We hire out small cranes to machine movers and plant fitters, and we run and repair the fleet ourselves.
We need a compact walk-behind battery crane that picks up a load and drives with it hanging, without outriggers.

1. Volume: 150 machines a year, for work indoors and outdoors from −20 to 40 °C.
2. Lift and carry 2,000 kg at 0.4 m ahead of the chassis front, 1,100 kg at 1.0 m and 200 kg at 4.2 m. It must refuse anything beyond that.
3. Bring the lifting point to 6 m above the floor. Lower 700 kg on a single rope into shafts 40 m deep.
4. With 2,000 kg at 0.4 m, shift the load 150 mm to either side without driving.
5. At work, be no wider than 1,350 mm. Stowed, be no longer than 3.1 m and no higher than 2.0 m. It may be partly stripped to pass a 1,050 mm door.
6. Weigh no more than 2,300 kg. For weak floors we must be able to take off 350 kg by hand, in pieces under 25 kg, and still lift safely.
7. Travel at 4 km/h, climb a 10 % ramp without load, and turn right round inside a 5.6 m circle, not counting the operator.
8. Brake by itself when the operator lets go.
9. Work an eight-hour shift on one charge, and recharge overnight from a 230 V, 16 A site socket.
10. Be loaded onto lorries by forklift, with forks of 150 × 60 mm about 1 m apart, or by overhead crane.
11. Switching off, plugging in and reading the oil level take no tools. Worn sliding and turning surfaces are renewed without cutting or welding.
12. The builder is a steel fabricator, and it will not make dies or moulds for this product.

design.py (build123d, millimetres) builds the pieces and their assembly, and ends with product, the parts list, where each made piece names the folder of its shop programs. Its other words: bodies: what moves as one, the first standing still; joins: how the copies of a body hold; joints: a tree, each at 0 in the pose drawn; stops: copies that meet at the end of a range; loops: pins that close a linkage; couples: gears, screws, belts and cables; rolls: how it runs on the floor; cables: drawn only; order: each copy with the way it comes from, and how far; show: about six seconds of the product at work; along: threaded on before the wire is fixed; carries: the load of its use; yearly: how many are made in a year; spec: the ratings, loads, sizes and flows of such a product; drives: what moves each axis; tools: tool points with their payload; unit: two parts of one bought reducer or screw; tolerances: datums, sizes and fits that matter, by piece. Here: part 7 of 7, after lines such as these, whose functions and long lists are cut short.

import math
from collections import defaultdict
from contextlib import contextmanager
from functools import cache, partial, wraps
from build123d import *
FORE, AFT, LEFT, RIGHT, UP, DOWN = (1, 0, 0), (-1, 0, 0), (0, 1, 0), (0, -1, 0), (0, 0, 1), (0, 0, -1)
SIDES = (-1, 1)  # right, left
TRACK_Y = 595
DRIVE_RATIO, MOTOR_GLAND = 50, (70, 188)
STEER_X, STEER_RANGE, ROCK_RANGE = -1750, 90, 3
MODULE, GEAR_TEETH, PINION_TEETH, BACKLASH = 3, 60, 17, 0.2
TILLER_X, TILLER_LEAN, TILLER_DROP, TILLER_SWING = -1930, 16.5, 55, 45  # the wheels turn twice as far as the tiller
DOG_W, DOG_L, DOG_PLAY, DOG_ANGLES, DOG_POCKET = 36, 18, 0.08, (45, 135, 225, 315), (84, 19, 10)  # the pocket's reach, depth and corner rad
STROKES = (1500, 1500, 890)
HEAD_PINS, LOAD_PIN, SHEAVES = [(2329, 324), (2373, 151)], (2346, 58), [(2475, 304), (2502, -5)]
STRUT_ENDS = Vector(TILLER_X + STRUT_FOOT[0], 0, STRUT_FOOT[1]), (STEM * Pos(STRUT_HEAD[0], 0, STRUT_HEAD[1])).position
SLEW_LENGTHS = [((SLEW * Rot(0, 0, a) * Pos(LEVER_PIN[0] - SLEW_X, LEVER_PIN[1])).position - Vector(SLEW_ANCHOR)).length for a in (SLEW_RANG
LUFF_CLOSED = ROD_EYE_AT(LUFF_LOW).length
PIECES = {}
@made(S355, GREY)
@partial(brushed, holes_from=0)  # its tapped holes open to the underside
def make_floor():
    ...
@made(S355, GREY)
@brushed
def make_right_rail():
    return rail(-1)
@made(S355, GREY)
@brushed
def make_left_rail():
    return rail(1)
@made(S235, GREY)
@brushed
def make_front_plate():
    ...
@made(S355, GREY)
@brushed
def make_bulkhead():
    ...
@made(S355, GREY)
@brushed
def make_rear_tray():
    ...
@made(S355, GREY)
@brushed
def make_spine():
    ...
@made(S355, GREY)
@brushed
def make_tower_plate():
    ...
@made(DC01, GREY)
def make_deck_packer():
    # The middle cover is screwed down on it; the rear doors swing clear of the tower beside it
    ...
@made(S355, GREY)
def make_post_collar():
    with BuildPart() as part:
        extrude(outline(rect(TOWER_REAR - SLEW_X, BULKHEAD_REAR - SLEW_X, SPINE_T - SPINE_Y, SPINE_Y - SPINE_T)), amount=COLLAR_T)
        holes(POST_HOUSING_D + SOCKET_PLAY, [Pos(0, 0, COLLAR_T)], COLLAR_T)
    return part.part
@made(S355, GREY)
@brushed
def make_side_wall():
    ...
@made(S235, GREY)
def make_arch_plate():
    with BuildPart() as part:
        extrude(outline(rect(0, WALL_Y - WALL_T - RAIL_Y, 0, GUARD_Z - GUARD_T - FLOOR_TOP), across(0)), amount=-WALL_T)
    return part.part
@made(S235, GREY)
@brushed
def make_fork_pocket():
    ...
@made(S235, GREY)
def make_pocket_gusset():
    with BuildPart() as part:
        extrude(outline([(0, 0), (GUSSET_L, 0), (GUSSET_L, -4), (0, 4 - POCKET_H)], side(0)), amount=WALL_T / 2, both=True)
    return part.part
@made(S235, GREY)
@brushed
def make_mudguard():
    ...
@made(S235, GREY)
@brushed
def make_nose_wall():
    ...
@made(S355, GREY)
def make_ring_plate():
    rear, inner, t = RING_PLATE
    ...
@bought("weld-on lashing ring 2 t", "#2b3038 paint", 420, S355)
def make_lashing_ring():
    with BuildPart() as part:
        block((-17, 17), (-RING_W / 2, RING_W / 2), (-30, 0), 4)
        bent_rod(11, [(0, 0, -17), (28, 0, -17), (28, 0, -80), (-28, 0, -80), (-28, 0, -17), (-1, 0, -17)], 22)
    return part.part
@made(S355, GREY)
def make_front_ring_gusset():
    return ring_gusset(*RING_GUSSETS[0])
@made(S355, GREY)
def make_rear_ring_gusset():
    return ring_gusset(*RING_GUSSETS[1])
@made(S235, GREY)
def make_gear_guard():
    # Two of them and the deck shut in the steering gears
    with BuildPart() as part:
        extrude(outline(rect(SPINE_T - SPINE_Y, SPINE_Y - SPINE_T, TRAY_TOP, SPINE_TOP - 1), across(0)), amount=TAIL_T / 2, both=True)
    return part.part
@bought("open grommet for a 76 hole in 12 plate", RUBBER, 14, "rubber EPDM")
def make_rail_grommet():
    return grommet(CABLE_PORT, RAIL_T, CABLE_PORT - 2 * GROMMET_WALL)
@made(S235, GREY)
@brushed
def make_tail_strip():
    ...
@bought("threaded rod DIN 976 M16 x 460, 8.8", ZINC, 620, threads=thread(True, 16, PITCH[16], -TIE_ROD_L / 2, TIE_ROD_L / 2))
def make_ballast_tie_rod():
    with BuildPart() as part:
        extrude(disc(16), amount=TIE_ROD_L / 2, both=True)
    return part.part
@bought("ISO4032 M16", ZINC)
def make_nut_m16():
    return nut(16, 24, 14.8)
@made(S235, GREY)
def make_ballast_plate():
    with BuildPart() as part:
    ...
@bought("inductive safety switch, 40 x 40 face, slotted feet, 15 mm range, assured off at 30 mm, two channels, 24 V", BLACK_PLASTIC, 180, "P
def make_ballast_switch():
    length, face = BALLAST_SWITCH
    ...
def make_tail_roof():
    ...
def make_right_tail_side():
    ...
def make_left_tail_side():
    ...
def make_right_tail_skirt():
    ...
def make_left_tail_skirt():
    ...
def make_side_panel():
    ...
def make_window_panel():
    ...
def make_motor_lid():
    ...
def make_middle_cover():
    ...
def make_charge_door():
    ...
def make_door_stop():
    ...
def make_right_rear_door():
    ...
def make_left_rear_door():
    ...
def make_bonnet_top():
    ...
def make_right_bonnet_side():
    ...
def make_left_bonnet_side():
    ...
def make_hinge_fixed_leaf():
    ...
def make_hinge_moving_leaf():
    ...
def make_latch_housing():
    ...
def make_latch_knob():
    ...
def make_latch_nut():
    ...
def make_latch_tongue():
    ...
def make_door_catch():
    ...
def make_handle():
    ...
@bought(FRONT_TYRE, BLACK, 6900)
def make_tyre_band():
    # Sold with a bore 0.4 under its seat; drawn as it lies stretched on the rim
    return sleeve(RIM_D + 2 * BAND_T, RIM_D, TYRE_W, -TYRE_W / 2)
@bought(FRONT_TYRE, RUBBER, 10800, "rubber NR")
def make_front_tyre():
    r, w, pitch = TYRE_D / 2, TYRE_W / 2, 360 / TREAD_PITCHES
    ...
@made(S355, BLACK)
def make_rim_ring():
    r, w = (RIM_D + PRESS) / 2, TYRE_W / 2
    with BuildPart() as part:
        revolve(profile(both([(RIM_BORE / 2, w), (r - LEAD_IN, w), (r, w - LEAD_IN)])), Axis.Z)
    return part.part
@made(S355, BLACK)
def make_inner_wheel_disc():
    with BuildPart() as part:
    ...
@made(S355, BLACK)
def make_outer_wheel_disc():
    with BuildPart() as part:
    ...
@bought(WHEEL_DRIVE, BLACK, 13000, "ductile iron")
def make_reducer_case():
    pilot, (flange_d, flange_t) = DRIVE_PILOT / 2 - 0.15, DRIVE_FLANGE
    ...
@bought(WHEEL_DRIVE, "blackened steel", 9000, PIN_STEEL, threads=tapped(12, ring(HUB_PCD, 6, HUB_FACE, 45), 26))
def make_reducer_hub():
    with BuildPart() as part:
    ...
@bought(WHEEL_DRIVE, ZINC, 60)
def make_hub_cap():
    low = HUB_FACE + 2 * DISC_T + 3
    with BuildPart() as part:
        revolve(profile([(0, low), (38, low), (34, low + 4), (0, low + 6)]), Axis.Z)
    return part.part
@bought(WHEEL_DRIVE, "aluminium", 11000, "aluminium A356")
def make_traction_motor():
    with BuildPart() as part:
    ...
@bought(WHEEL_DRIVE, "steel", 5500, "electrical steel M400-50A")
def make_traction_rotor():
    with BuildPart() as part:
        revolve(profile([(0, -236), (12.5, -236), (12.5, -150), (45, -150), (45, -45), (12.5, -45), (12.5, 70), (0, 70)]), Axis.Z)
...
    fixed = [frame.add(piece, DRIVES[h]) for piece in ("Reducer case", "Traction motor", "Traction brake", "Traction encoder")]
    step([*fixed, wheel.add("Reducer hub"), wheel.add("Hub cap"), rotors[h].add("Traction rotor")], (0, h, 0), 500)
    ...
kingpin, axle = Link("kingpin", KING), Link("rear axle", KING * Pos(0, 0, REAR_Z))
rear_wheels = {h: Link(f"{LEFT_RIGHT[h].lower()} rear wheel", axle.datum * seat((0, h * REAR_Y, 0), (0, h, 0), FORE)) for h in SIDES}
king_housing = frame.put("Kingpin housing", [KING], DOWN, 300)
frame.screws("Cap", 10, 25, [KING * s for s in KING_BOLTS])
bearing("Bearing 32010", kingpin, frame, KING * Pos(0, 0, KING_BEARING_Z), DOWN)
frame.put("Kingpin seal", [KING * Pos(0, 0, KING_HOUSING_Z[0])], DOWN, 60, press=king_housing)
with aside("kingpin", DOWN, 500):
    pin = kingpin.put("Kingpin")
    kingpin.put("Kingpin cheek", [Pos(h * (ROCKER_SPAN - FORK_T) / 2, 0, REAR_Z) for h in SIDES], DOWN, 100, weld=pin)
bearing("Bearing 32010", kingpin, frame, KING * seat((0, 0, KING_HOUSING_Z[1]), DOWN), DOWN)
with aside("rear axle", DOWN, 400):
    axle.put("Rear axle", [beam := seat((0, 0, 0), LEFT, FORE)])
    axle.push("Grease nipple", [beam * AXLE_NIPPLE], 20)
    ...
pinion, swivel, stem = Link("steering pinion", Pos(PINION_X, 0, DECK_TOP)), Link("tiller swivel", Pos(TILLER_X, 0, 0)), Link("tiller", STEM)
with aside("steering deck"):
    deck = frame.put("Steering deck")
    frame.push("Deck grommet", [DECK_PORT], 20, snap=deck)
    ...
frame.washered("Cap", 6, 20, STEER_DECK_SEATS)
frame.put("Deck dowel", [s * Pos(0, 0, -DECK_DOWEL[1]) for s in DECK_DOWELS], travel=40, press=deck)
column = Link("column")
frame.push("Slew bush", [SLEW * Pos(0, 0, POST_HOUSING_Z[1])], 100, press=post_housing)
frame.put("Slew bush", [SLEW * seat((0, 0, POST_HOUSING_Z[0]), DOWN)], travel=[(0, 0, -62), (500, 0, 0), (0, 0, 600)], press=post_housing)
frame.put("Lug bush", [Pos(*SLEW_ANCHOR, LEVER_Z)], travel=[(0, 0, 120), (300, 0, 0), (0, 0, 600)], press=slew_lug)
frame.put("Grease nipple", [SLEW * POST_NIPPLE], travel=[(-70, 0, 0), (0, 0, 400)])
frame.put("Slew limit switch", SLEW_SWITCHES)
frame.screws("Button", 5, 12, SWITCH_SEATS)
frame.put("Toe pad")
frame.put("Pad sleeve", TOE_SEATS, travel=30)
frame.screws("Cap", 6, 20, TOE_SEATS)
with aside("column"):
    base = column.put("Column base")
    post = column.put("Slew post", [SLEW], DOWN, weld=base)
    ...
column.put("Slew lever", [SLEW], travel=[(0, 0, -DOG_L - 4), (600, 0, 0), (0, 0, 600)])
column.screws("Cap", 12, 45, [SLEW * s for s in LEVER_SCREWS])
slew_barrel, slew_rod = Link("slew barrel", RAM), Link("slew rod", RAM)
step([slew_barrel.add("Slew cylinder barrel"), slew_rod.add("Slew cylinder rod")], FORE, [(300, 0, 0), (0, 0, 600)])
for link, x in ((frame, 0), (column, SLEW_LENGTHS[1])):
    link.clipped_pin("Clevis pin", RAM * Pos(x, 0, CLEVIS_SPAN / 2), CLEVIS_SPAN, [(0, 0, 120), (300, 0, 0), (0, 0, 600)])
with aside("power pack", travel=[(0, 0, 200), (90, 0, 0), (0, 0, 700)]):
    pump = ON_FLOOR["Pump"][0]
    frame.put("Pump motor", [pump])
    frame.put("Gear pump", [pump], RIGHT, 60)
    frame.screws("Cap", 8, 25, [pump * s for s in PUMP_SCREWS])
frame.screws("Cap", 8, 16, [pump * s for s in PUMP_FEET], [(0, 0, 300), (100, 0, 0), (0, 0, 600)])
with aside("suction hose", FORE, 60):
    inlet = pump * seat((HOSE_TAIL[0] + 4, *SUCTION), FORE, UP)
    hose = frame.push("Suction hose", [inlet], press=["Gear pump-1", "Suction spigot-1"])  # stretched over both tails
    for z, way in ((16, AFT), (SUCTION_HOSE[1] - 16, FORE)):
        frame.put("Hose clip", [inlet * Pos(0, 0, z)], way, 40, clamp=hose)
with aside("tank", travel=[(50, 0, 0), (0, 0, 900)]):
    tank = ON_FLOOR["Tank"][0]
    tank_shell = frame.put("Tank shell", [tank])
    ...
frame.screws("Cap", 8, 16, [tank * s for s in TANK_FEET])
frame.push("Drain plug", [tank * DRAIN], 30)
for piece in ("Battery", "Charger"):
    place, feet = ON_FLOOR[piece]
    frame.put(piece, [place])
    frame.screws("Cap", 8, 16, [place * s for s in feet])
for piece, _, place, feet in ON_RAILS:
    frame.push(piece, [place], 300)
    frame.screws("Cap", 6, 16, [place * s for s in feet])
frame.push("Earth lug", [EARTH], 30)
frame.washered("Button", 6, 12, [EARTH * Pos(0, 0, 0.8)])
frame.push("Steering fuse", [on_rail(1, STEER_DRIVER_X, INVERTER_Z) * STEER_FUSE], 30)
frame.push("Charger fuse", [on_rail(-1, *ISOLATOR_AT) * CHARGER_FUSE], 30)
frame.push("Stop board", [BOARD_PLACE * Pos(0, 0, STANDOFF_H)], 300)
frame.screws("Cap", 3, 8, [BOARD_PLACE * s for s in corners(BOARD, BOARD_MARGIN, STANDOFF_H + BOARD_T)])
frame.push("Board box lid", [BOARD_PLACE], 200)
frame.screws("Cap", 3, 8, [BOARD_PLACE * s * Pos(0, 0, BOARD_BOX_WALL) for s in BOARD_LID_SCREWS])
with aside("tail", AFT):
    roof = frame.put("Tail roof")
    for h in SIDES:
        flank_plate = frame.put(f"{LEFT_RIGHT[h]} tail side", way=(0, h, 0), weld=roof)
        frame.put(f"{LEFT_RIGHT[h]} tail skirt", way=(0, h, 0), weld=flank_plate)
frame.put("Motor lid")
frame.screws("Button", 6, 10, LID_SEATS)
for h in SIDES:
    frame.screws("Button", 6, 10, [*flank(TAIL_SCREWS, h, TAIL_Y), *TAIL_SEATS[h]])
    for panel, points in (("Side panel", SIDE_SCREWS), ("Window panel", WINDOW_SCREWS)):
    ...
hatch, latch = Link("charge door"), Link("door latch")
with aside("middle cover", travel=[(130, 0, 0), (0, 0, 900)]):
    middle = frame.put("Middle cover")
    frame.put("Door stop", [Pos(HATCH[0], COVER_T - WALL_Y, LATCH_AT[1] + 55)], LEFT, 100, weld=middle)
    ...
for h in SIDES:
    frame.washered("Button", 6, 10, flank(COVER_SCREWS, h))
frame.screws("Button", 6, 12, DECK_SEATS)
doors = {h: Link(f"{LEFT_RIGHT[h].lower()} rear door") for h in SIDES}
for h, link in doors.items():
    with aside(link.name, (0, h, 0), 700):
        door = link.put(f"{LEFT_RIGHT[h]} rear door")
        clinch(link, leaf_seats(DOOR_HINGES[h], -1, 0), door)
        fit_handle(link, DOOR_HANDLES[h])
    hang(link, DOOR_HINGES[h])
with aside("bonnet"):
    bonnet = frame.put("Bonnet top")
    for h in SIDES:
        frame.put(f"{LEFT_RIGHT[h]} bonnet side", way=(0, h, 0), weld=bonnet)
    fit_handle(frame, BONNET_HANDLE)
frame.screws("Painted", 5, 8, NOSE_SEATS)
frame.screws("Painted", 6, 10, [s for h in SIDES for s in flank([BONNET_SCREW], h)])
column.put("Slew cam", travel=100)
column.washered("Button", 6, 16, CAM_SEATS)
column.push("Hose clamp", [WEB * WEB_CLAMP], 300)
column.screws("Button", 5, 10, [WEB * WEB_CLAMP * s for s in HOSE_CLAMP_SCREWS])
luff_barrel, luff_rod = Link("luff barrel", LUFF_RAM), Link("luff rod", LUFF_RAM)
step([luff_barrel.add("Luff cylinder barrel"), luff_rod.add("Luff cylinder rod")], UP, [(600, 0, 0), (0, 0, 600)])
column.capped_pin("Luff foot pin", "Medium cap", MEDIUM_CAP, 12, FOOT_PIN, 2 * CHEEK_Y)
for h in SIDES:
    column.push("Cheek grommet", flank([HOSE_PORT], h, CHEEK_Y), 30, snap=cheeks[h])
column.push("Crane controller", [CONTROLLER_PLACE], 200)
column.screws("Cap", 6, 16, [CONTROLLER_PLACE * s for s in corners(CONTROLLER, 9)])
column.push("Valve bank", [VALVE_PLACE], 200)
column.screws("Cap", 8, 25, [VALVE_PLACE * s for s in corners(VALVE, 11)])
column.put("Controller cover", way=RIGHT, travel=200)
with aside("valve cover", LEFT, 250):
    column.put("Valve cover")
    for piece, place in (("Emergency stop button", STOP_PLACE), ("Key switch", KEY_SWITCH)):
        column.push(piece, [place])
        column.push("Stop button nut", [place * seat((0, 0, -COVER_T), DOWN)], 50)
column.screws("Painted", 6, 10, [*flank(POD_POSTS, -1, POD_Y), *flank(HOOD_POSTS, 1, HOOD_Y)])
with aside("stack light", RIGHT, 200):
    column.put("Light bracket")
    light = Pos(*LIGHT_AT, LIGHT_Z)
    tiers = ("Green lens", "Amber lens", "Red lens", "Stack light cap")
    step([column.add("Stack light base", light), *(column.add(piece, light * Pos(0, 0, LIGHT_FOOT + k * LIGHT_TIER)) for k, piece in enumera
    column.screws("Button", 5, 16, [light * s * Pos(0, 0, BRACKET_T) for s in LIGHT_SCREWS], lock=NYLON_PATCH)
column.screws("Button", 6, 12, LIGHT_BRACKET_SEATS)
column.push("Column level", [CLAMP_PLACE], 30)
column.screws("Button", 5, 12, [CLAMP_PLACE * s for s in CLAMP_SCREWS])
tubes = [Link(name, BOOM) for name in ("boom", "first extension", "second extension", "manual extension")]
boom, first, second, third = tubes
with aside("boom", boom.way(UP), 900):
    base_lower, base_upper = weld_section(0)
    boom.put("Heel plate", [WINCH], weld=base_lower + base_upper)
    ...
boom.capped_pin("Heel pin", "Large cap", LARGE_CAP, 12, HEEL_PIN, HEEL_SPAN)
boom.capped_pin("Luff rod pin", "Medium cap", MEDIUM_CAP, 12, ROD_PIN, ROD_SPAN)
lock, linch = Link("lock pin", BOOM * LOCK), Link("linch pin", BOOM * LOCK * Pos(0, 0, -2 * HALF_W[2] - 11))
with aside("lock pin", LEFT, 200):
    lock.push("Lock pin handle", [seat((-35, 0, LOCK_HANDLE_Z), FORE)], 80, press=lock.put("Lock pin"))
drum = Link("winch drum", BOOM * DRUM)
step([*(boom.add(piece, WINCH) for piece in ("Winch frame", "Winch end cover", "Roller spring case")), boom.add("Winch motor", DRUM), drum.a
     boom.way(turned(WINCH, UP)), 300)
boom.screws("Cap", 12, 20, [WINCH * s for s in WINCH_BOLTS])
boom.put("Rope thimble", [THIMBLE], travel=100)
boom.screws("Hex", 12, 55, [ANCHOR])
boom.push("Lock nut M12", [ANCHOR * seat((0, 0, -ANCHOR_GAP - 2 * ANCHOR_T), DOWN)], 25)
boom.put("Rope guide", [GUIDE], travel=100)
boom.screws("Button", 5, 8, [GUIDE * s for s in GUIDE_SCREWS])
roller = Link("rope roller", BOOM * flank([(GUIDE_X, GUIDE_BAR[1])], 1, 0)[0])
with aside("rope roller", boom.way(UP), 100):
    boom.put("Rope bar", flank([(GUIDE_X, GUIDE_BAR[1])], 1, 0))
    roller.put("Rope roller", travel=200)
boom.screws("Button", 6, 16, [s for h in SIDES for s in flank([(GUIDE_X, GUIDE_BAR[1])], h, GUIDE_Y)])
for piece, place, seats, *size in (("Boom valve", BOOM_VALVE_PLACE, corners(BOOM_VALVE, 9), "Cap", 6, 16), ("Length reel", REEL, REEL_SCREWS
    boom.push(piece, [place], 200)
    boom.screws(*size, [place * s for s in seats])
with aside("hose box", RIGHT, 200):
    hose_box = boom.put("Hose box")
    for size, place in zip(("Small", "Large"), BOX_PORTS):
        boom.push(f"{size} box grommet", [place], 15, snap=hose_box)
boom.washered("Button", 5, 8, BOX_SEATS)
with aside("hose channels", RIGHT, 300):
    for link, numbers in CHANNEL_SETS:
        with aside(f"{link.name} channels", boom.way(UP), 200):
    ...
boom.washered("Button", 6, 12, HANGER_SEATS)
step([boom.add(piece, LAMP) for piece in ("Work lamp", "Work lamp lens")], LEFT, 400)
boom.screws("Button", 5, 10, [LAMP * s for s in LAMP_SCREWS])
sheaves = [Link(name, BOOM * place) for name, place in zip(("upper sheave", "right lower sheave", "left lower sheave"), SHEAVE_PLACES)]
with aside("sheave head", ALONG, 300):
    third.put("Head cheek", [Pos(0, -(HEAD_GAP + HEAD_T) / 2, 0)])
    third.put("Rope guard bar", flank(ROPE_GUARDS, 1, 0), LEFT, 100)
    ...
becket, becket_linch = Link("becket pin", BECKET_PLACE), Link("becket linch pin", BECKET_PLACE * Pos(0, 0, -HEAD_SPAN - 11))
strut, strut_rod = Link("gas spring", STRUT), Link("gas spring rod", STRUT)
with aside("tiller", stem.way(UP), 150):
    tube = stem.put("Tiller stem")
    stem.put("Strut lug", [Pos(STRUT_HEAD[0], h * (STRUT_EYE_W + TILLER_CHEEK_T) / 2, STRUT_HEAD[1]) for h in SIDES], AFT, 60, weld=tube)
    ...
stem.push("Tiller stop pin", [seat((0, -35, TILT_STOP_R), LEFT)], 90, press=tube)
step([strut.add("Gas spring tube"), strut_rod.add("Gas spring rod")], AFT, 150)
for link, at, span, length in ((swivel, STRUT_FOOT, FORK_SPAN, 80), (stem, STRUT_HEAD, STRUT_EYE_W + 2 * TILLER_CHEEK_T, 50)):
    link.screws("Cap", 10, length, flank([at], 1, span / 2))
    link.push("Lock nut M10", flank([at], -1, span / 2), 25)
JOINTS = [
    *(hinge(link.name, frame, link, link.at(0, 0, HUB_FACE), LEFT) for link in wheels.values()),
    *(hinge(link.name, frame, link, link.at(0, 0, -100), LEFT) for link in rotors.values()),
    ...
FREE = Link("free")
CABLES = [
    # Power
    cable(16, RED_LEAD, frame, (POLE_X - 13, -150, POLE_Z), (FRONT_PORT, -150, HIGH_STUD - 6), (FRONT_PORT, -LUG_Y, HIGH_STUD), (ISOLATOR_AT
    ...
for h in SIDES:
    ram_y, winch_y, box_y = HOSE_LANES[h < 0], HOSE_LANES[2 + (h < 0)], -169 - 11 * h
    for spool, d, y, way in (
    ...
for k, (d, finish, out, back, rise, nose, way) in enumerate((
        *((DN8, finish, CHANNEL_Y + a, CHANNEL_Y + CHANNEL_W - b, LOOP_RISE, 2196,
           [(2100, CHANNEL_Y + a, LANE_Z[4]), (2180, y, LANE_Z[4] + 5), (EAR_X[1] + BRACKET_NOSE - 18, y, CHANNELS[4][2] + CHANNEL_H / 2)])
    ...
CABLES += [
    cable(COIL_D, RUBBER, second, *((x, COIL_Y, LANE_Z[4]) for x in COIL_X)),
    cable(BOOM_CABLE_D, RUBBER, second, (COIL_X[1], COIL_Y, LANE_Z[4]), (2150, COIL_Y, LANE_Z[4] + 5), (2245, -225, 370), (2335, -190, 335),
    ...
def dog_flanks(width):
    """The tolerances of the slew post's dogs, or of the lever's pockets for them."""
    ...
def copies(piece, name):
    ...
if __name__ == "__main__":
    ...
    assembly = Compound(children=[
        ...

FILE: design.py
        *copies(make_rocker_pin(), "Rocker pin"),  # Rocker pin
        *copies(make_circlip(), "Circlip"),  # Circlip
        *copies(make_steering_deck(), "Steering deck"),  # Steering deck
        *copies(make_deck_grommet(), "Deck grommet"),  # Deck grommet
        *copies(make_steering_motor(), "Steering motor"),  # Steering motor
        *copies(make_steering_motor_shaft(), "Steering motor shaft"),  # Steering motor shaft
        *copies(make_steering_pinion(), "Steering pinion"),  # Steering pinion
        *copies(make_small_cap(), "Small cap"),  # Small cap
        *copies(make_countersunk_screw_m8x20_thread_lock(), "Countersunk screw M8x20 thread lock"),  # Countersunk screw M8x20 thread lock
        *copies(make_cap_screw_m8x16_thread_lock(), "Cap screw M8x16 thread lock"),  # Cap screw M8x16 thread lock
        *copies(make_angle_sensor(), "Angle sensor"),  # Angle sensor
        *copies(make_button_screw_m5x12_thread_lock(), "Button screw M5x12 thread lock"),  # Button screw M5x12 thread lock
        *copies(make_swivel_housing(), "Swivel housing"),  # Swivel housing
        *copies(make_stop_dowel(), "Stop dowel"),  # Stop dowel
        *copies(make_bearing_6205_inner_ring(), "Bearing 6205 inner ring"),  # Bearing 6205 inner ring
        *copies(make_bearing_6205_outer_ring(), "Bearing 6205 outer ring"),  # Bearing 6205 outer ring
        *copies(make_bearing_6008_inner_ring(), "Bearing 6008 inner ring"),  # Bearing 6008 inner ring
        *copies(make_bearing_6008_outer_ring(), "Bearing 6008 outer ring"),  # Bearing 6008 outer ring
        *copies(make_friction_washer(), "Friction washer"),  # Friction washer
        *copies(make_disc_spring(), "Disc spring"),  # Disc spring
        *copies(make_swivel_shaft(), "Swivel shaft"),  # Swivel shaft
        *copies(make_tiller_cheek(), "Tiller cheek"),  # Tiller cheek
        *copies(make_tiller_switch(), "Tiller switch"),  # Tiller switch
        *copies(make_swivel_spacer(), "Swivel spacer"),  # Swivel spacer
        *copies(make_tiller_magnet_carrier(), "Tiller magnet carrier"),  # Tiller magnet carrier
        *copies(make_countersunk_screw_m4x16(), "Countersunk screw M4x16"),  # Countersunk screw M4x16
        *copies(make_cap_screw_m6x16_thread_lock(), "Cap screw M6x16 thread lock"),  # Cap screw M6x16 thread lock
        *copies(make_washer_m6(), "Washer M6"),  # Washer M6
        *copies(make_cap_screw_m6x20_thread_lock(), "Cap screw M6x20 thread lock"),  # Cap screw M6x20 thread lock
        *copies(make_deck_dowel(), "Deck dowel"),  # Deck dowel
        *copies(make_slew_bush(), "Slew bush"),  # Slew bush
        *copies(make_lug_bush(), "Lug bush"),  # Lug bush
        *copies(make_slew_limit_switch(), "Slew limit switch"),  # Slew limit switch
        *copies(make_toe_pad(), "Toe pad"),  # Toe pad
        *copies(make_pad_sleeve(), "Pad sleeve"),  # Pad sleeve
        *copies(make_column_base(), "Column base"),  # Column base
        *copies(make_slew_post(), "Slew post"),  # Slew post
        *copies(make_post_doubler(), "Post doubler"),  # Post doubler
        *copies(make_right_column_cheek(), "Right column cheek"),  # Right column cheek
        *copies(make_left_column_cheek(), "Left column cheek"),  # Left column cheek
        *copies(make_column_web(), "Column web"),  # Column web
        *copies(make_column_tie(), "Column tie"),  # Column tie
        *copies(make_heel_tube(), "Heel tube"),  # Heel tube
        *copies(make_luff_boss(), "Luff boss"),  # Luff boss
        *copies(make_pin_stop(), "Pin stop"),  # Pin stop
        *copies(make_valve_plate(), "Valve plate"),  # Valve plate
        *copies(make_short_cover_post(), "Short cover post"),  # Short cover post
        *copies(make_long_cover_post(), "Long cover post"),  # Long cover post
        *copies(make_heel_bush(), "Heel bush"),  # Heel bush
        *copies(make_slew_lever(), "Slew lever"),  # Slew lever
        *copies(make_cap_screw_m12x45_thread_lock(), "Cap screw M12x45 thread lock"),  # Cap screw M12x45 thread lock
        *copies(make_slew_cylinder_barrel(), "Slew cylinder barrel"),  # Slew cylinder barrel
        *copies(make_slew_cylinder_rod(), "Slew cylinder rod"),  # Slew cylinder rod
        *copies(make_clevis_pin(), "Clevis pin"),  # Clevis pin
        *copies(make_pump_motor(), "Pump motor"),  # Pump motor
        *copies(make_gear_pump(), "Gear pump"),  # Gear pump
        *copies(make_cap_screw_m8x25_thread_lock(), "Cap screw M8x25 thread lock"),  # Cap screw M8x25 thread lock
        *copies(make_suction_hose(), "Suction hose"),  # Suction hose
        *copies(make_hose_clip(), "Hose clip"),  # Hose clip
        *copies(make_tank_shell(), "Tank shell"),  # Tank shell
        *copies(make_tank_back(), "Tank back"),  # Tank back
        *copies(make_suction_spigot(), "Suction spigot"),  # Suction spigot
        *copies(make_tank_base(), "Tank base"),  # Tank base
        *copies(make_tank_lid(), "Tank lid"),  # Tank lid
        *copies(make_tank_boss(), "Tank boss"),  # Tank boss
        *copies(make_level_eye(), "Level eye"),  # Level eye
        *copies(make_return_filter(), "Return filter"),  # Return filter
        *copies(make_cap_screw_m8x20_thread_lock(), "Cap screw M8x20 thread lock"),  # Cap screw M8x20 thread lock
        *copies(make_filler_breather(), "Filler breather"),  # Filler breather
        *copies(make_drain_plug(), "Drain plug"),  # Drain plug
        *copies(make_battery(), "Battery"),  # Battery
        *copies(make_charger(), "Charger"),  # Charger
        *copies(make_traction_inverter(), "Traction inverter"),  # Traction inverter
        *copies(make_pump_inverter(), "Pump inverter"),  # Pump inverter
        *copies(make_steering_driver(), "Steering driver"),  # Steering driver
        *copies(make_tilt_sensor(), "Tilt sensor"),  # Tilt sensor
        *copies(make_isolator_switch(), "Isolator switch"),  # Isolator switch
        *copies(make_main_fuse(), "Main fuse"),  # Main fuse
        *copies(make_line_contactor(), "Line contactor"),  # Line contactor
        *copies(make_control_fuse(), "Control fuse"),  # Control fuse
        *copies(make_board_box(), "Board box"),  # Board box
        *copies(make_charge_inlet(), "Charge inlet"),  # Charge inlet
        *copies(make_earth_lug(), "Earth lug"),  # Earth lug
        *copies(make_button_screw_m6x12_thread_lock(), "Button screw M6x12 thread lock"),  # Button screw M6x12 thread lock
        *copies(make_steering_fuse(), "Steering fuse"),  # Steering fuse
        *copies(make_charger_fuse(), "Charger fuse"),  # Charger fuse
        *copies(make_stop_board(), "Stop board"),  # Stop board
        *copies(make_cap_screw_m3x8(), "Cap screw M3x8"),  # Cap screw M3x8
        *copies(make_board_box_lid(), "Board box lid"),  # Board box lid
        *copies(make_tail_roof(), "Tail roof"),  # Tail roof
        *copies(make_right_tail_side(), "Right tail side"),  # Right tail side

        *copies(make_right_tail_skirt(), "Right tail skirt"),  # Right tail skirt
        *copies(make_left_tail_side(), "Left tail side"),  # Left tail side
        *copies(make_left_tail_skirt(), "Left tail skirt"),  # Left tail skirt
        *copies(make_motor_lid(), "Motor lid"),  # Motor lid
        *copies(make_button_screw_m6x10_thread_lock(), "Button screw M6x10 thread lock"),  # Button screw M6x10 thread lock
        *copies(make_side_panel(), "Side panel"),  # Side panel
        *copies(make_button_screw_m6x8_thread_lock(), "Button screw M6x8 thread lock"),  # Button screw M6x8 thread lock
        *copies(make_window_panel(), "Window panel"),  # Window panel
        *copies(make_door_catch(), "Door catch"),  # Door catch
        *copies(make_middle_cover(), "Middle cover"),  # Middle cover
        *copies(make_door_stop(), "Door stop"),  # Door stop
        *copies(make_charge_door(), "Charge door"),  # Charge door
        *copies(make_latch_housing(), "Latch housing"),  # Latch housing
        *copies(make_latch_knob(), "Latch knob"),  # Latch knob
        *copies(make_latch_nut(), "Latch nut"),  # Latch nut
        *copies(make_hinge_fixed_leaf(), "Hinge fixed leaf"),  # Hinge fixed leaf
        *copies(make_hinge_moving_leaf(), "Hinge moving leaf"),  # Hinge moving leaf
        *copies(make_latch_tongue(), "Latch tongue"),  # Latch tongue
        *copies(make_button_screw_m5x8_thread_lock(), "Button screw M5x8 thread lock"),  # Button screw M5x8 thread lock
        *copies(make_right_rear_door(), "Right rear door"),  # Right rear door
        *copies(make_handle(), "Handle"),  # Handle
        *copies(make_button_screw_m6x16_thread_lock(), "Button screw M6x16 thread lock"),  # Button screw M6x16 thread lock
        *copies(make_left_rear_door(), "Left rear door"),  # Left rear door
        *copies(make_bonnet_top(), "Bonnet top"),  # Bonnet top
        *copies(make_right_bonnet_side(), "Right bonnet side"),  # Right bonnet side
        *copies(make_left_bonnet_side(), "Left bonnet side"),  # Left bonnet side
        *copies(make_painted_screw_m5x8_thread_lock(), "Painted screw M5x8 thread lock"),  # Painted screw M5x8 thread lock
        *copies(make_painted_screw_m6x10_thread_lock(), "Painted screw M6x10 thread lock"),  # Painted screw M6x10 thread lock
        *copies(make_slew_cam(), "Slew cam"),  # Slew cam
        *copies(make_hose_clamp(), "Hose clamp"),  # Hose clamp
        *copies(make_button_screw_m5x10_thread_lock(), "Button screw M5x10 thread lock"),  # Button screw M5x10 thread lock
        *copies(make_luff_cylinder_barrel(), "Luff cylinder barrel"),  # Luff cylinder barrel
        *copies(make_luff_cylinder_rod(), "Luff cylinder rod"),  # Luff cylinder rod
        *copies(make_luff_foot_pin(), "Luff foot pin"),  # Luff foot pin
        *copies(make_medium_cap(), "Medium cap"),  # Medium cap
        *copies(make_cheek_grommet(), "Cheek grommet"),  # Cheek grommet
        *copies(make_crane_controller(), "Crane controller"),  # Crane controller
        *copies(make_valve_bank(), "Valve bank"),  # Valve bank
        *copies(make_controller_cover(), "Controller cover"),  # Controller cover
        *copies(make_valve_cover(), "Valve cover"),  # Valve cover
        *copies(make_emergency_stop_button(), "Emergency stop button"),  # Emergency stop button
        *copies(make_key_switch(), "Key switch"),  # Key switch
        *copies(make_stop_button_nut(), "Stop button nut"),  # Stop button nut
        *copies(make_light_bracket(), "Light bracket"),  # Light bracket
        *copies(make_stack_light_base(), "Stack light base"),  # Stack light base
        *copies(make_green_lens(), "Green lens"),  # Green lens
        *copies(make_amber_lens(), "Amber lens"),  # Amber lens
        *copies(make_red_lens(), "Red lens"),  # Red lens
        *copies(make_stack_light_cap(), "Stack light cap"),  # Stack light cap
        *copies(make_button_screw_m5x16_nylon_patch(), "Button screw M5x16 nylon patch"),  # Button screw M5x16 nylon patch
        *copies(make_column_level(), "Column level"),  # Column level
        *copies(make_base_lower_shell(), "Base lower shell"),  # Base lower shell
        *copies(make_base_upper_shell(), "Base upper shell"),  # Base upper shell
        *copies(make_base_cradle(), "Base cradle"),  # Base cradle
        *copies(make_heel_plate(), "Heel plate"),  # Heel plate
        *copies(make_heel_lug(), "Heel lug"),  # Heel lug
        *copies(make_keel_doubler(), "Keel doubler"),  # Keel doubler
        *copies(make_rod_lug(), "Rod lug"),  # Rod lug
        *copies(make_anchor_lug(), "Anchor lug"),  # Anchor lug
        *copies(make_lifting_eye(), "Lifting eye"),  # Lifting eye
        *copies(make_first_lower_shell(), "First lower shell"),  # First lower shell
        *copies(make_first_upper_shell(), "First upper shell"),  # First upper shell
        *copies(make_pad_peg(), "Pad peg"),  # Pad peg
        *copies(make_first_cradle(), "First cradle"),  # First cradle
        *copies(make_first_channel_ear(), "First channel ear"),  # First channel ear
        *copies(make_second_lower_shell(), "Second lower shell"),  # Second lower shell
        *copies(make_second_upper_shell(), "Second upper shell"),  # Second upper shell
        *copies(make_second_cradle(), "Second cradle"),  # Second cradle
        *copies(make_second_channel_ear(), "Second channel ear"),  # Second channel ear
        *copies(make_third_lower_shell(), "Third lower shell"),  # Third lower shell
        *copies(make_third_upper_shell(), "Third upper shell"),  # Third upper shell
        *copies(make_nose_plate(), "Nose plate"),  # Nose plate
        *copies(make_reel_wire_post(), "Reel wire post"),  # Reel wire post
        *copies(make_extension_stop(), "Extension stop"),  # Extension stop
        *copies(make_stop_buffer(), "Stop buffer"),  # Stop buffer
        *copies(make_pad_shim_ring(), "Pad shim ring"),  # Pad shim ring
        *copies(make_third_heel_pad(), "Third heel pad"),  # Third heel pad
        *copies(make_side_puck(), "Side puck"),  # Side puck
        *copies(make_heel_corner_pad(), "Heel corner pad"),  # Heel corner pad
        *copies(make_second_mouth_pad(), "Second mouth pad"),  # Second mouth pad
        *copies(make_pad_insert_m5(), "Pad insert M5"),  # Pad insert M5
        *copies(make_second_pad_shim(), "Second pad shim"),  # Second pad shim
        *copies(make_side_pad(), "Side pad"),  # Side pad
        *copies(make_side_pad_shim(), "Side pad shim"),  # Side pad shim
        *copies(make_mouth_corner_pad(), "Mouth corner pad"),  # Mouth corner pad
        *copies(make_second_pad_keeper(), "Second pad keeper"),  # Second pad keeper
        *copies(make_large_washer_m5(), "Large washer M5"),  # Large washer M5
        *copies(make_countersunk_screw_m6x10_thread_lock(), "Countersunk screw M6x10 thread lock"),  # Countersunk screw M6x10 thread lock
        *copies(make_second_cylinder_barrel(), "Second cylinder barrel"),  # Second cylinder barrel
        *copies(make_second_cylinder_rod(), "Second cylinder rod"),  # Second cylinder rod
        *copies(make_trunnion(), "Trunnion"),  # Trunnion
        *copies(make_countersunk_screw_m12x35_thread_lock(), "Countersunk screw M12x35 thread lock"),  # Countersunk screw M12x35 thread lock
        *copies(make_second_heel_pad(), "Second heel pad"),  # Second heel pad
        *copies(make_first_mouth_pad(), "First mouth pad"),  # First mouth pad
        *copies(make_first_pad_shim(), "First pad shim"),  # First pad shim
        *copies(make_first_pad_keeper(), "First pad keeper"),  # First pad keeper
        *copies(make_first_cylinder_barrel(), "First cylinder barrel"),  # First cylinder barrel
        *copies(make_first_cylinder_rod(), "First cylinder rod"),  # First cylinder rod
        *copies(make_first_heel_pad(), "First heel pad"),  # First heel pad
        *copies(make_base_mouth_pad(), "Base mouth pad"),  # Base mouth pad
        *copies(make_base_pad_shim(), "Base pad shim"),  # Base pad shim
        *copies(make_base_pad_keeper(), "Base pad keeper"),  # Base pad keeper
        *copies(make_barrel_hanger(), "Barrel hanger"),  # Barrel hanger
        *copies(make_washer_m8(), "Washer M8"),  # Washer M8
        *copies(make_cap_screw_m8x35_thread_lock(), "Cap screw M8x35 thread lock"),  # Cap screw M8x35 thread lock
        *copies(make_barrel_shoe(), "Barrel shoe"),  # Barrel shoe
        *copies(make_heel_pin(), "Heel pin"),  # Heel pin
        *copies(make_large_cap(), "Large cap"),  # Large cap
        *copies(make_luff_rod_pin(), "Luff rod pin"),  # Luff rod pin
        *copies(make_lock_pin(), "Lock pin"),  # Lock pin
        *copies(make_lock_pin_handle(), "Lock pin handle"),  # Lock pin handle
        *copies(make_linch_pin(), "Linch pin"),  # Linch pin
        *copies(make_winch_frame(), "Winch frame"),  # Winch frame
        *copies(make_winch_end_cover(), "Winch end cover"),  # Winch end cover
        *copies(make_roller_spring_case(), "Roller spring case"),  # Roller spring case
        *copies(make_winch_motor(), "Winch motor"),  # Winch motor
        *copies(make_winch_drum(), "Winch drum"),  # Winch drum
        *copies(make_winch_rope(), "Winch rope"),  # Winch rope
        *copies(make_cap_screw_m12x20_thread_lock(), "Cap screw M12x20 thread lock"),  # Cap screw M12x20 thread lock
        *copies(make_rope_thimble(), "Rope thimble"),  # Rope thimble
        *copies(make_hex_screw_m12x55_thread_lock(), "Hex screw M12x55 thread lock"),  # Hex screw M12x55 thread lock
        *copies(make_lock_nut_m12(), "Lock nut M12"),  # Lock nut M12
        *copies(make_rope_guide(), "Rope guide"),  # Rope guide
        *copies(make_rope_bar(), "Rope bar"),  # Rope bar
        *copies(make_rope_roller(), "Rope roller"),  # Rope roller
        *copies(make_boom_valve(), "Boom valve"),  # Boom valve
        *copies(make_length_reel(), "Length reel"),  # Length reel
        *copies(make_hose_box(), "Hose box"),  # Hose box
        *copies(make_small_box_grommet(), "Small box grommet"),  # Small box grommet
        *copies(make_large_box_grommet(), "Large box grommet"),  # Large box grommet
        *copies(make_washer_m5(), "Washer M5"),  # Washer M5
        *copies(make_feed_channel(), "Feed channel"),  # Feed channel
        *copies(make_fixed_channel(), "Fixed channel"),  # Fixed channel
        *copies(make_channel_clip(), "Channel clip"),  # Channel clip
        *copies(make_steady_bracket(), "Steady bracket"),  # Steady bracket
        *copies(make_channel_hanger(), "Channel hanger"),  # Channel hanger
        *copies(make_hanger_gusset(), "Hanger gusset"),  # Hanger gusset
        *copies(make_channel_rest(), "Channel rest"),  # Channel rest
        *copies(make_steady_block(), "Steady block"),  # Steady block
        *copies(make_first_channel(), "First channel"),  # First channel
        *copies(make_rider_channel(), "Rider channel"),  # Rider channel
        *copies(make_channel_bracket(), "Channel bracket"),  # Channel bracket
        *copies(make_second_channel(), "Second channel"),  # Second channel
        *copies(make_quick_coupling(), "Quick coupling"),  # Quick coupling
        *copies(make_coupling_nut(), "Coupling nut"),  # Coupling nut
        *copies(make_energy_chain(), "Energy chain"),  # Energy chain
        *copies(make_energy_chain_end(), "Energy chain end"),  # Energy chain end
        *copies(make_cap_screw_m8x12_thread_lock(), "Cap screw M8x12 thread lock"),  # Cap screw M8x12 thread lock
        *copies(make_work_lamp(), "Work lamp"),  # Work lamp
        *copies(make_work_lamp_lens(), "Work lamp lens"),  # Work lamp lens
        *copies(make_load_pin(), "Load pin"),  # Load pin
        *copies(make_head_cheek(), "Head cheek"),  # Head cheek
        *copies(make_rope_guard_bar(), "Rope guard bar"),  # Rope guard bar
        *copies(make_long_sheave_spacer(), "Long sheave spacer"),  # Long sheave spacer
        *copies(make_short_sheave_spacer(), "Short sheave spacer"),  # Short sheave spacer
        *copies(make_sheave(), "Sheave"),  # Sheave
        *copies(make_sheave_shim(), "Sheave shim"),  # Sheave shim
        *copies(make_hex_screw_m8x20_thread_lock(), "Hex screw M8x20 thread lock"),  # Hex screw M8x20 thread lock
        *copies(make_head_pin(), "Head pin"),  # Head pin
        *copies(make_switch_plate(), "Switch plate"),  # Switch plate
        *copies(make_hook_limit_switch(), "Hook limit switch"),  # Hook limit switch
        *copies(make_plain_cap(), "Plain cap"),  # Plain cap
        *copies(make_becket_pin(), "Becket pin"),  # Becket pin
        *copies(make_head_plug(), "Head plug"),  # Head plug
        *copies(make_tiller_stem(), "Tiller stem"),  # Tiller stem
        *copies(make_strut_lug(), "Strut lug"),  # Strut lug
        *copies(make_tiller_cam(), "Tiller cam"),  # Tiller cam
        *copies(make_stem_grommet(), "Stem grommet"),  # Stem grommet
        *copies(make_tiller_head(), "Tiller head"),  # Tiller head
        *copies(make_belly_stop_button(), "Belly stop button"),  # Belly stop button
        *copies(make_horn_button(), "Horn button"),  # Horn button
        *copies(make_tiller_grip(), "Tiller grip"),  # Tiller grip
        *copies(make_butterfly(), "Butterfly"),  # Butterfly
        *copies(make_crane_button(), "Crane button"),  # Crane button
        *copies(make_display(), "Display"),  # Display
        *copies(make_button_screw_m5x10_nylon_patch(), "Button screw M5x10 nylon patch"),  # Button screw M5x10 nylon patch
        *copies(make_tiller_pin(), "Tiller pin"),  # Tiller pin
        *copies(make_tiller_stop_pin(), "Tiller stop pin"),  # Tiller stop pin
        *copies(make_gas_spring_tube(), "Gas spring tube"),  # Gas spring tube
        *copies(make_gas_spring_rod(), "Gas spring rod"),  # Gas spring rod
        *copies(make_cap_screw_m10x80_thread_lock(), "Cap screw M10x80 thread lock"),  # Cap screw M10x80 thread lock
        *copies(make_lock_nut_m10(), "Lock nut M10"),  # Lock nut M10
        *copies(make_cap_screw_m10x50_thread_lock(), "Cap screw M10x50 thread lock"),  # Cap screw M10x50 thread lock
    ])

product = {
    "name": "Battery mini pick-and-carry crane, 2000 kg",
    "yearly": 150,

    "pieces": PIECES,
    "bodies": dict(BODIES),
    "joins": JOINS,
    "joints": JOINTS,
    "stops": [
        *({"joint": "axle rock", "at": h * ROCK_RANGE, "between": ["Rear axle-1", "Kingpin-1"]} for h in SIDES),
        *({"joint": "tiller swing", "at": h * TILLER_SWING, "between": ["Stop dowel-3", f"Stop dowel-{k}"]} for k, h in enumerate(SIDES, 1)),
        *({"joint": "tiller drop", "at": at, "between": ["Tiller stop pin-1", "Tiller cheek-1"]} for at in (0, TILLER_DROP)),
        *({"joint": f"telescope {k + 1}", "at": at, "between": [f"{name} cylinder barrel-1", f"{name} cylinder rod-1"]} for k, name in enumerate(("First", "Second")) for at in (0, STROKES[k])),
        {"joint": "manual extension", "at": 0, "between": ["Nose plate-1", "Second lower shell-1"]},
        {"joint": "manual extension", "at": STROKES[2], "between": ["Stop buffer-1", "Second pad keeper-3"]},
    ],
    "loops": [
        {"between": [slew_rod.name, column.name], "at": slew_rod.at(SLEW_LENGTHS[1], 0, 0), "axis": UP},
        {"between": [luff_rod.name, boom.name], "at": luff_rod.at(LUFF_CLOSED, 0, 0), "axis": RIGHT},
        {"between": [strut_rod.name, stem.name], "at": STRUT_ENDS[1], "axis": RIGHT},
    ],
    "couples": [
        *({"follows": rotors[h].name, "drive": wheels[h].name, "ratio": DRIVE_RATIO, "between": [f"Traction rotor-{k}", f"Reducer hub-{k}"], "unit": True} for k, h in enumerate(SIDES, 1)),
        {"follows": "steering pinion", "drive": "steer", "ratio": -GEAR_TEETH / PINION_TEETH, "between": ["Steering pinion-1", "Steering gear-1"]},
    ],
    "rolls": {"along": FORE, "wheels": [*([wheels[h].name, f"Front tyre-{2 * k - 1}", f"Front tyre-{2 * k}"] for k, h in enumerate(SIDES, 1)),
                                        *([rear_wheels[h].name, f"Rear tyre-{k}"] for k, h in enumerate(SIDES, 1))]},
    "drives": [
        # 2 kW at 2320 rpm is 8.2 N m; through 1:50 at 92 % that gives 380 N m and 4 km/h.
        *({"joint": wheels[h].name, "by": [f"Traction motor-{k}", f"Traction rotor-{k}"], "rated": 380, "peak": 900, "speed": 278, "brake": True} for k, h in enumerate(SIDES, 1)),
        # 1.27 N m through 1:100 at 80 % and 17:60.
        {"joint": "steer", "by": ["Steering motor-1", "Steering motor shaft-1"], "rated": 350, "peak": 700, "speed": 45},
        # Slew: 41 kN on the rod's side at 230. Luff: 161 kN at 420.
        {"joint": "slew", "by": ["Slew cylinder barrel-1", "Slew cylinder rod-1"], "rated": 9400, "peak": 9400, "speed": 6, "brake": True},
        {"joint": "luff", "by": ["Luff cylinder barrel-1", "Luff cylinder rod-1"], "rated": 67600, "peak": 67600, "speed": 2, "brake": True},
        # The stages push with 65 and 48 kN, and pull with 44 and 27. At the limiter's moment and a friction of 0.2 their pads drag with 29 and 13 kN.
        *({"joint": f"telescope {k}", "by": [f"{name} cylinder rod-1", f"{name} cylinder barrel-1"], "rated": force, "peak": force, "speed": speed, "brake": True}
          for k, name, force, speed in ((1, "First", 65000, 69), (2, "Second", 48000, 94))),
        # 1000 kg on the first layer and 700 kg on the top one. A light hook runs at 23 and 32 m/min, and a full one at 13 and 18; the unit is good for 38 m/min at 26 L/min.
        {"joint": "winch", "by": ["Winch motor-1", "Winch drum-1"], "rated": 670, "peak": 670, "speed": 320, "brake": True},
    ],
    # The full load holds to 400 ahead of the front plate. Further out the moment limiter keeps to the chart: 1100 kg at 1 m, 200 kg at 4.2 m;
    "tools": [{"on": "Load pin-1", "at": boom.at(LOAD_PIN[0], 0, LOAD_PIN[1]), "payload_kg": 2000}],
    "carries": [{"on": ["Load pin-1"], "newtons": 19620}],
    "tolerances": {"Slew post": dog_flanks(DOG_W - DOG_PLAY), "Slew lever": dog_flanks(DOG_W), "together": [["Steering deck", "Spine"]]},
    "cables": CABLES,
    "order": BENCHES[0],
    "show": [
        {"move": {"roll": 500, "luff": 25, "tiller drop": 30}, "seconds": 1.5},
        {"move": {"luff": 62, "telescope 1": STROKES[0], "slew": 6, "winch": 40}, "seconds": 2},
        {"move": {"telescope 2": 1200, "slew": -6, "winch": 0, "steer": 40, "tiller swing": 20}, "seconds": 1.5},
        {"move": {"telescope 2": 0, "slew": 0, "steer": 0, "tiller swing": 0}, "seconds": 1},
        {"move": {"luff": 25, "telescope 1": 0}, "seconds": 1.5},
        {"move": {"roll": 0, "luff": 0, "tiller drop": 0}, "seconds": 1.5},
    ],
    "spec": {"grams": 1917000, "size": [None, 2 * TRACK_Y, None], "volts": 24, "watts": 900, "run_hours": 8, "use": "vehicle, outdoor", "celsius": [-20, 40]},
}
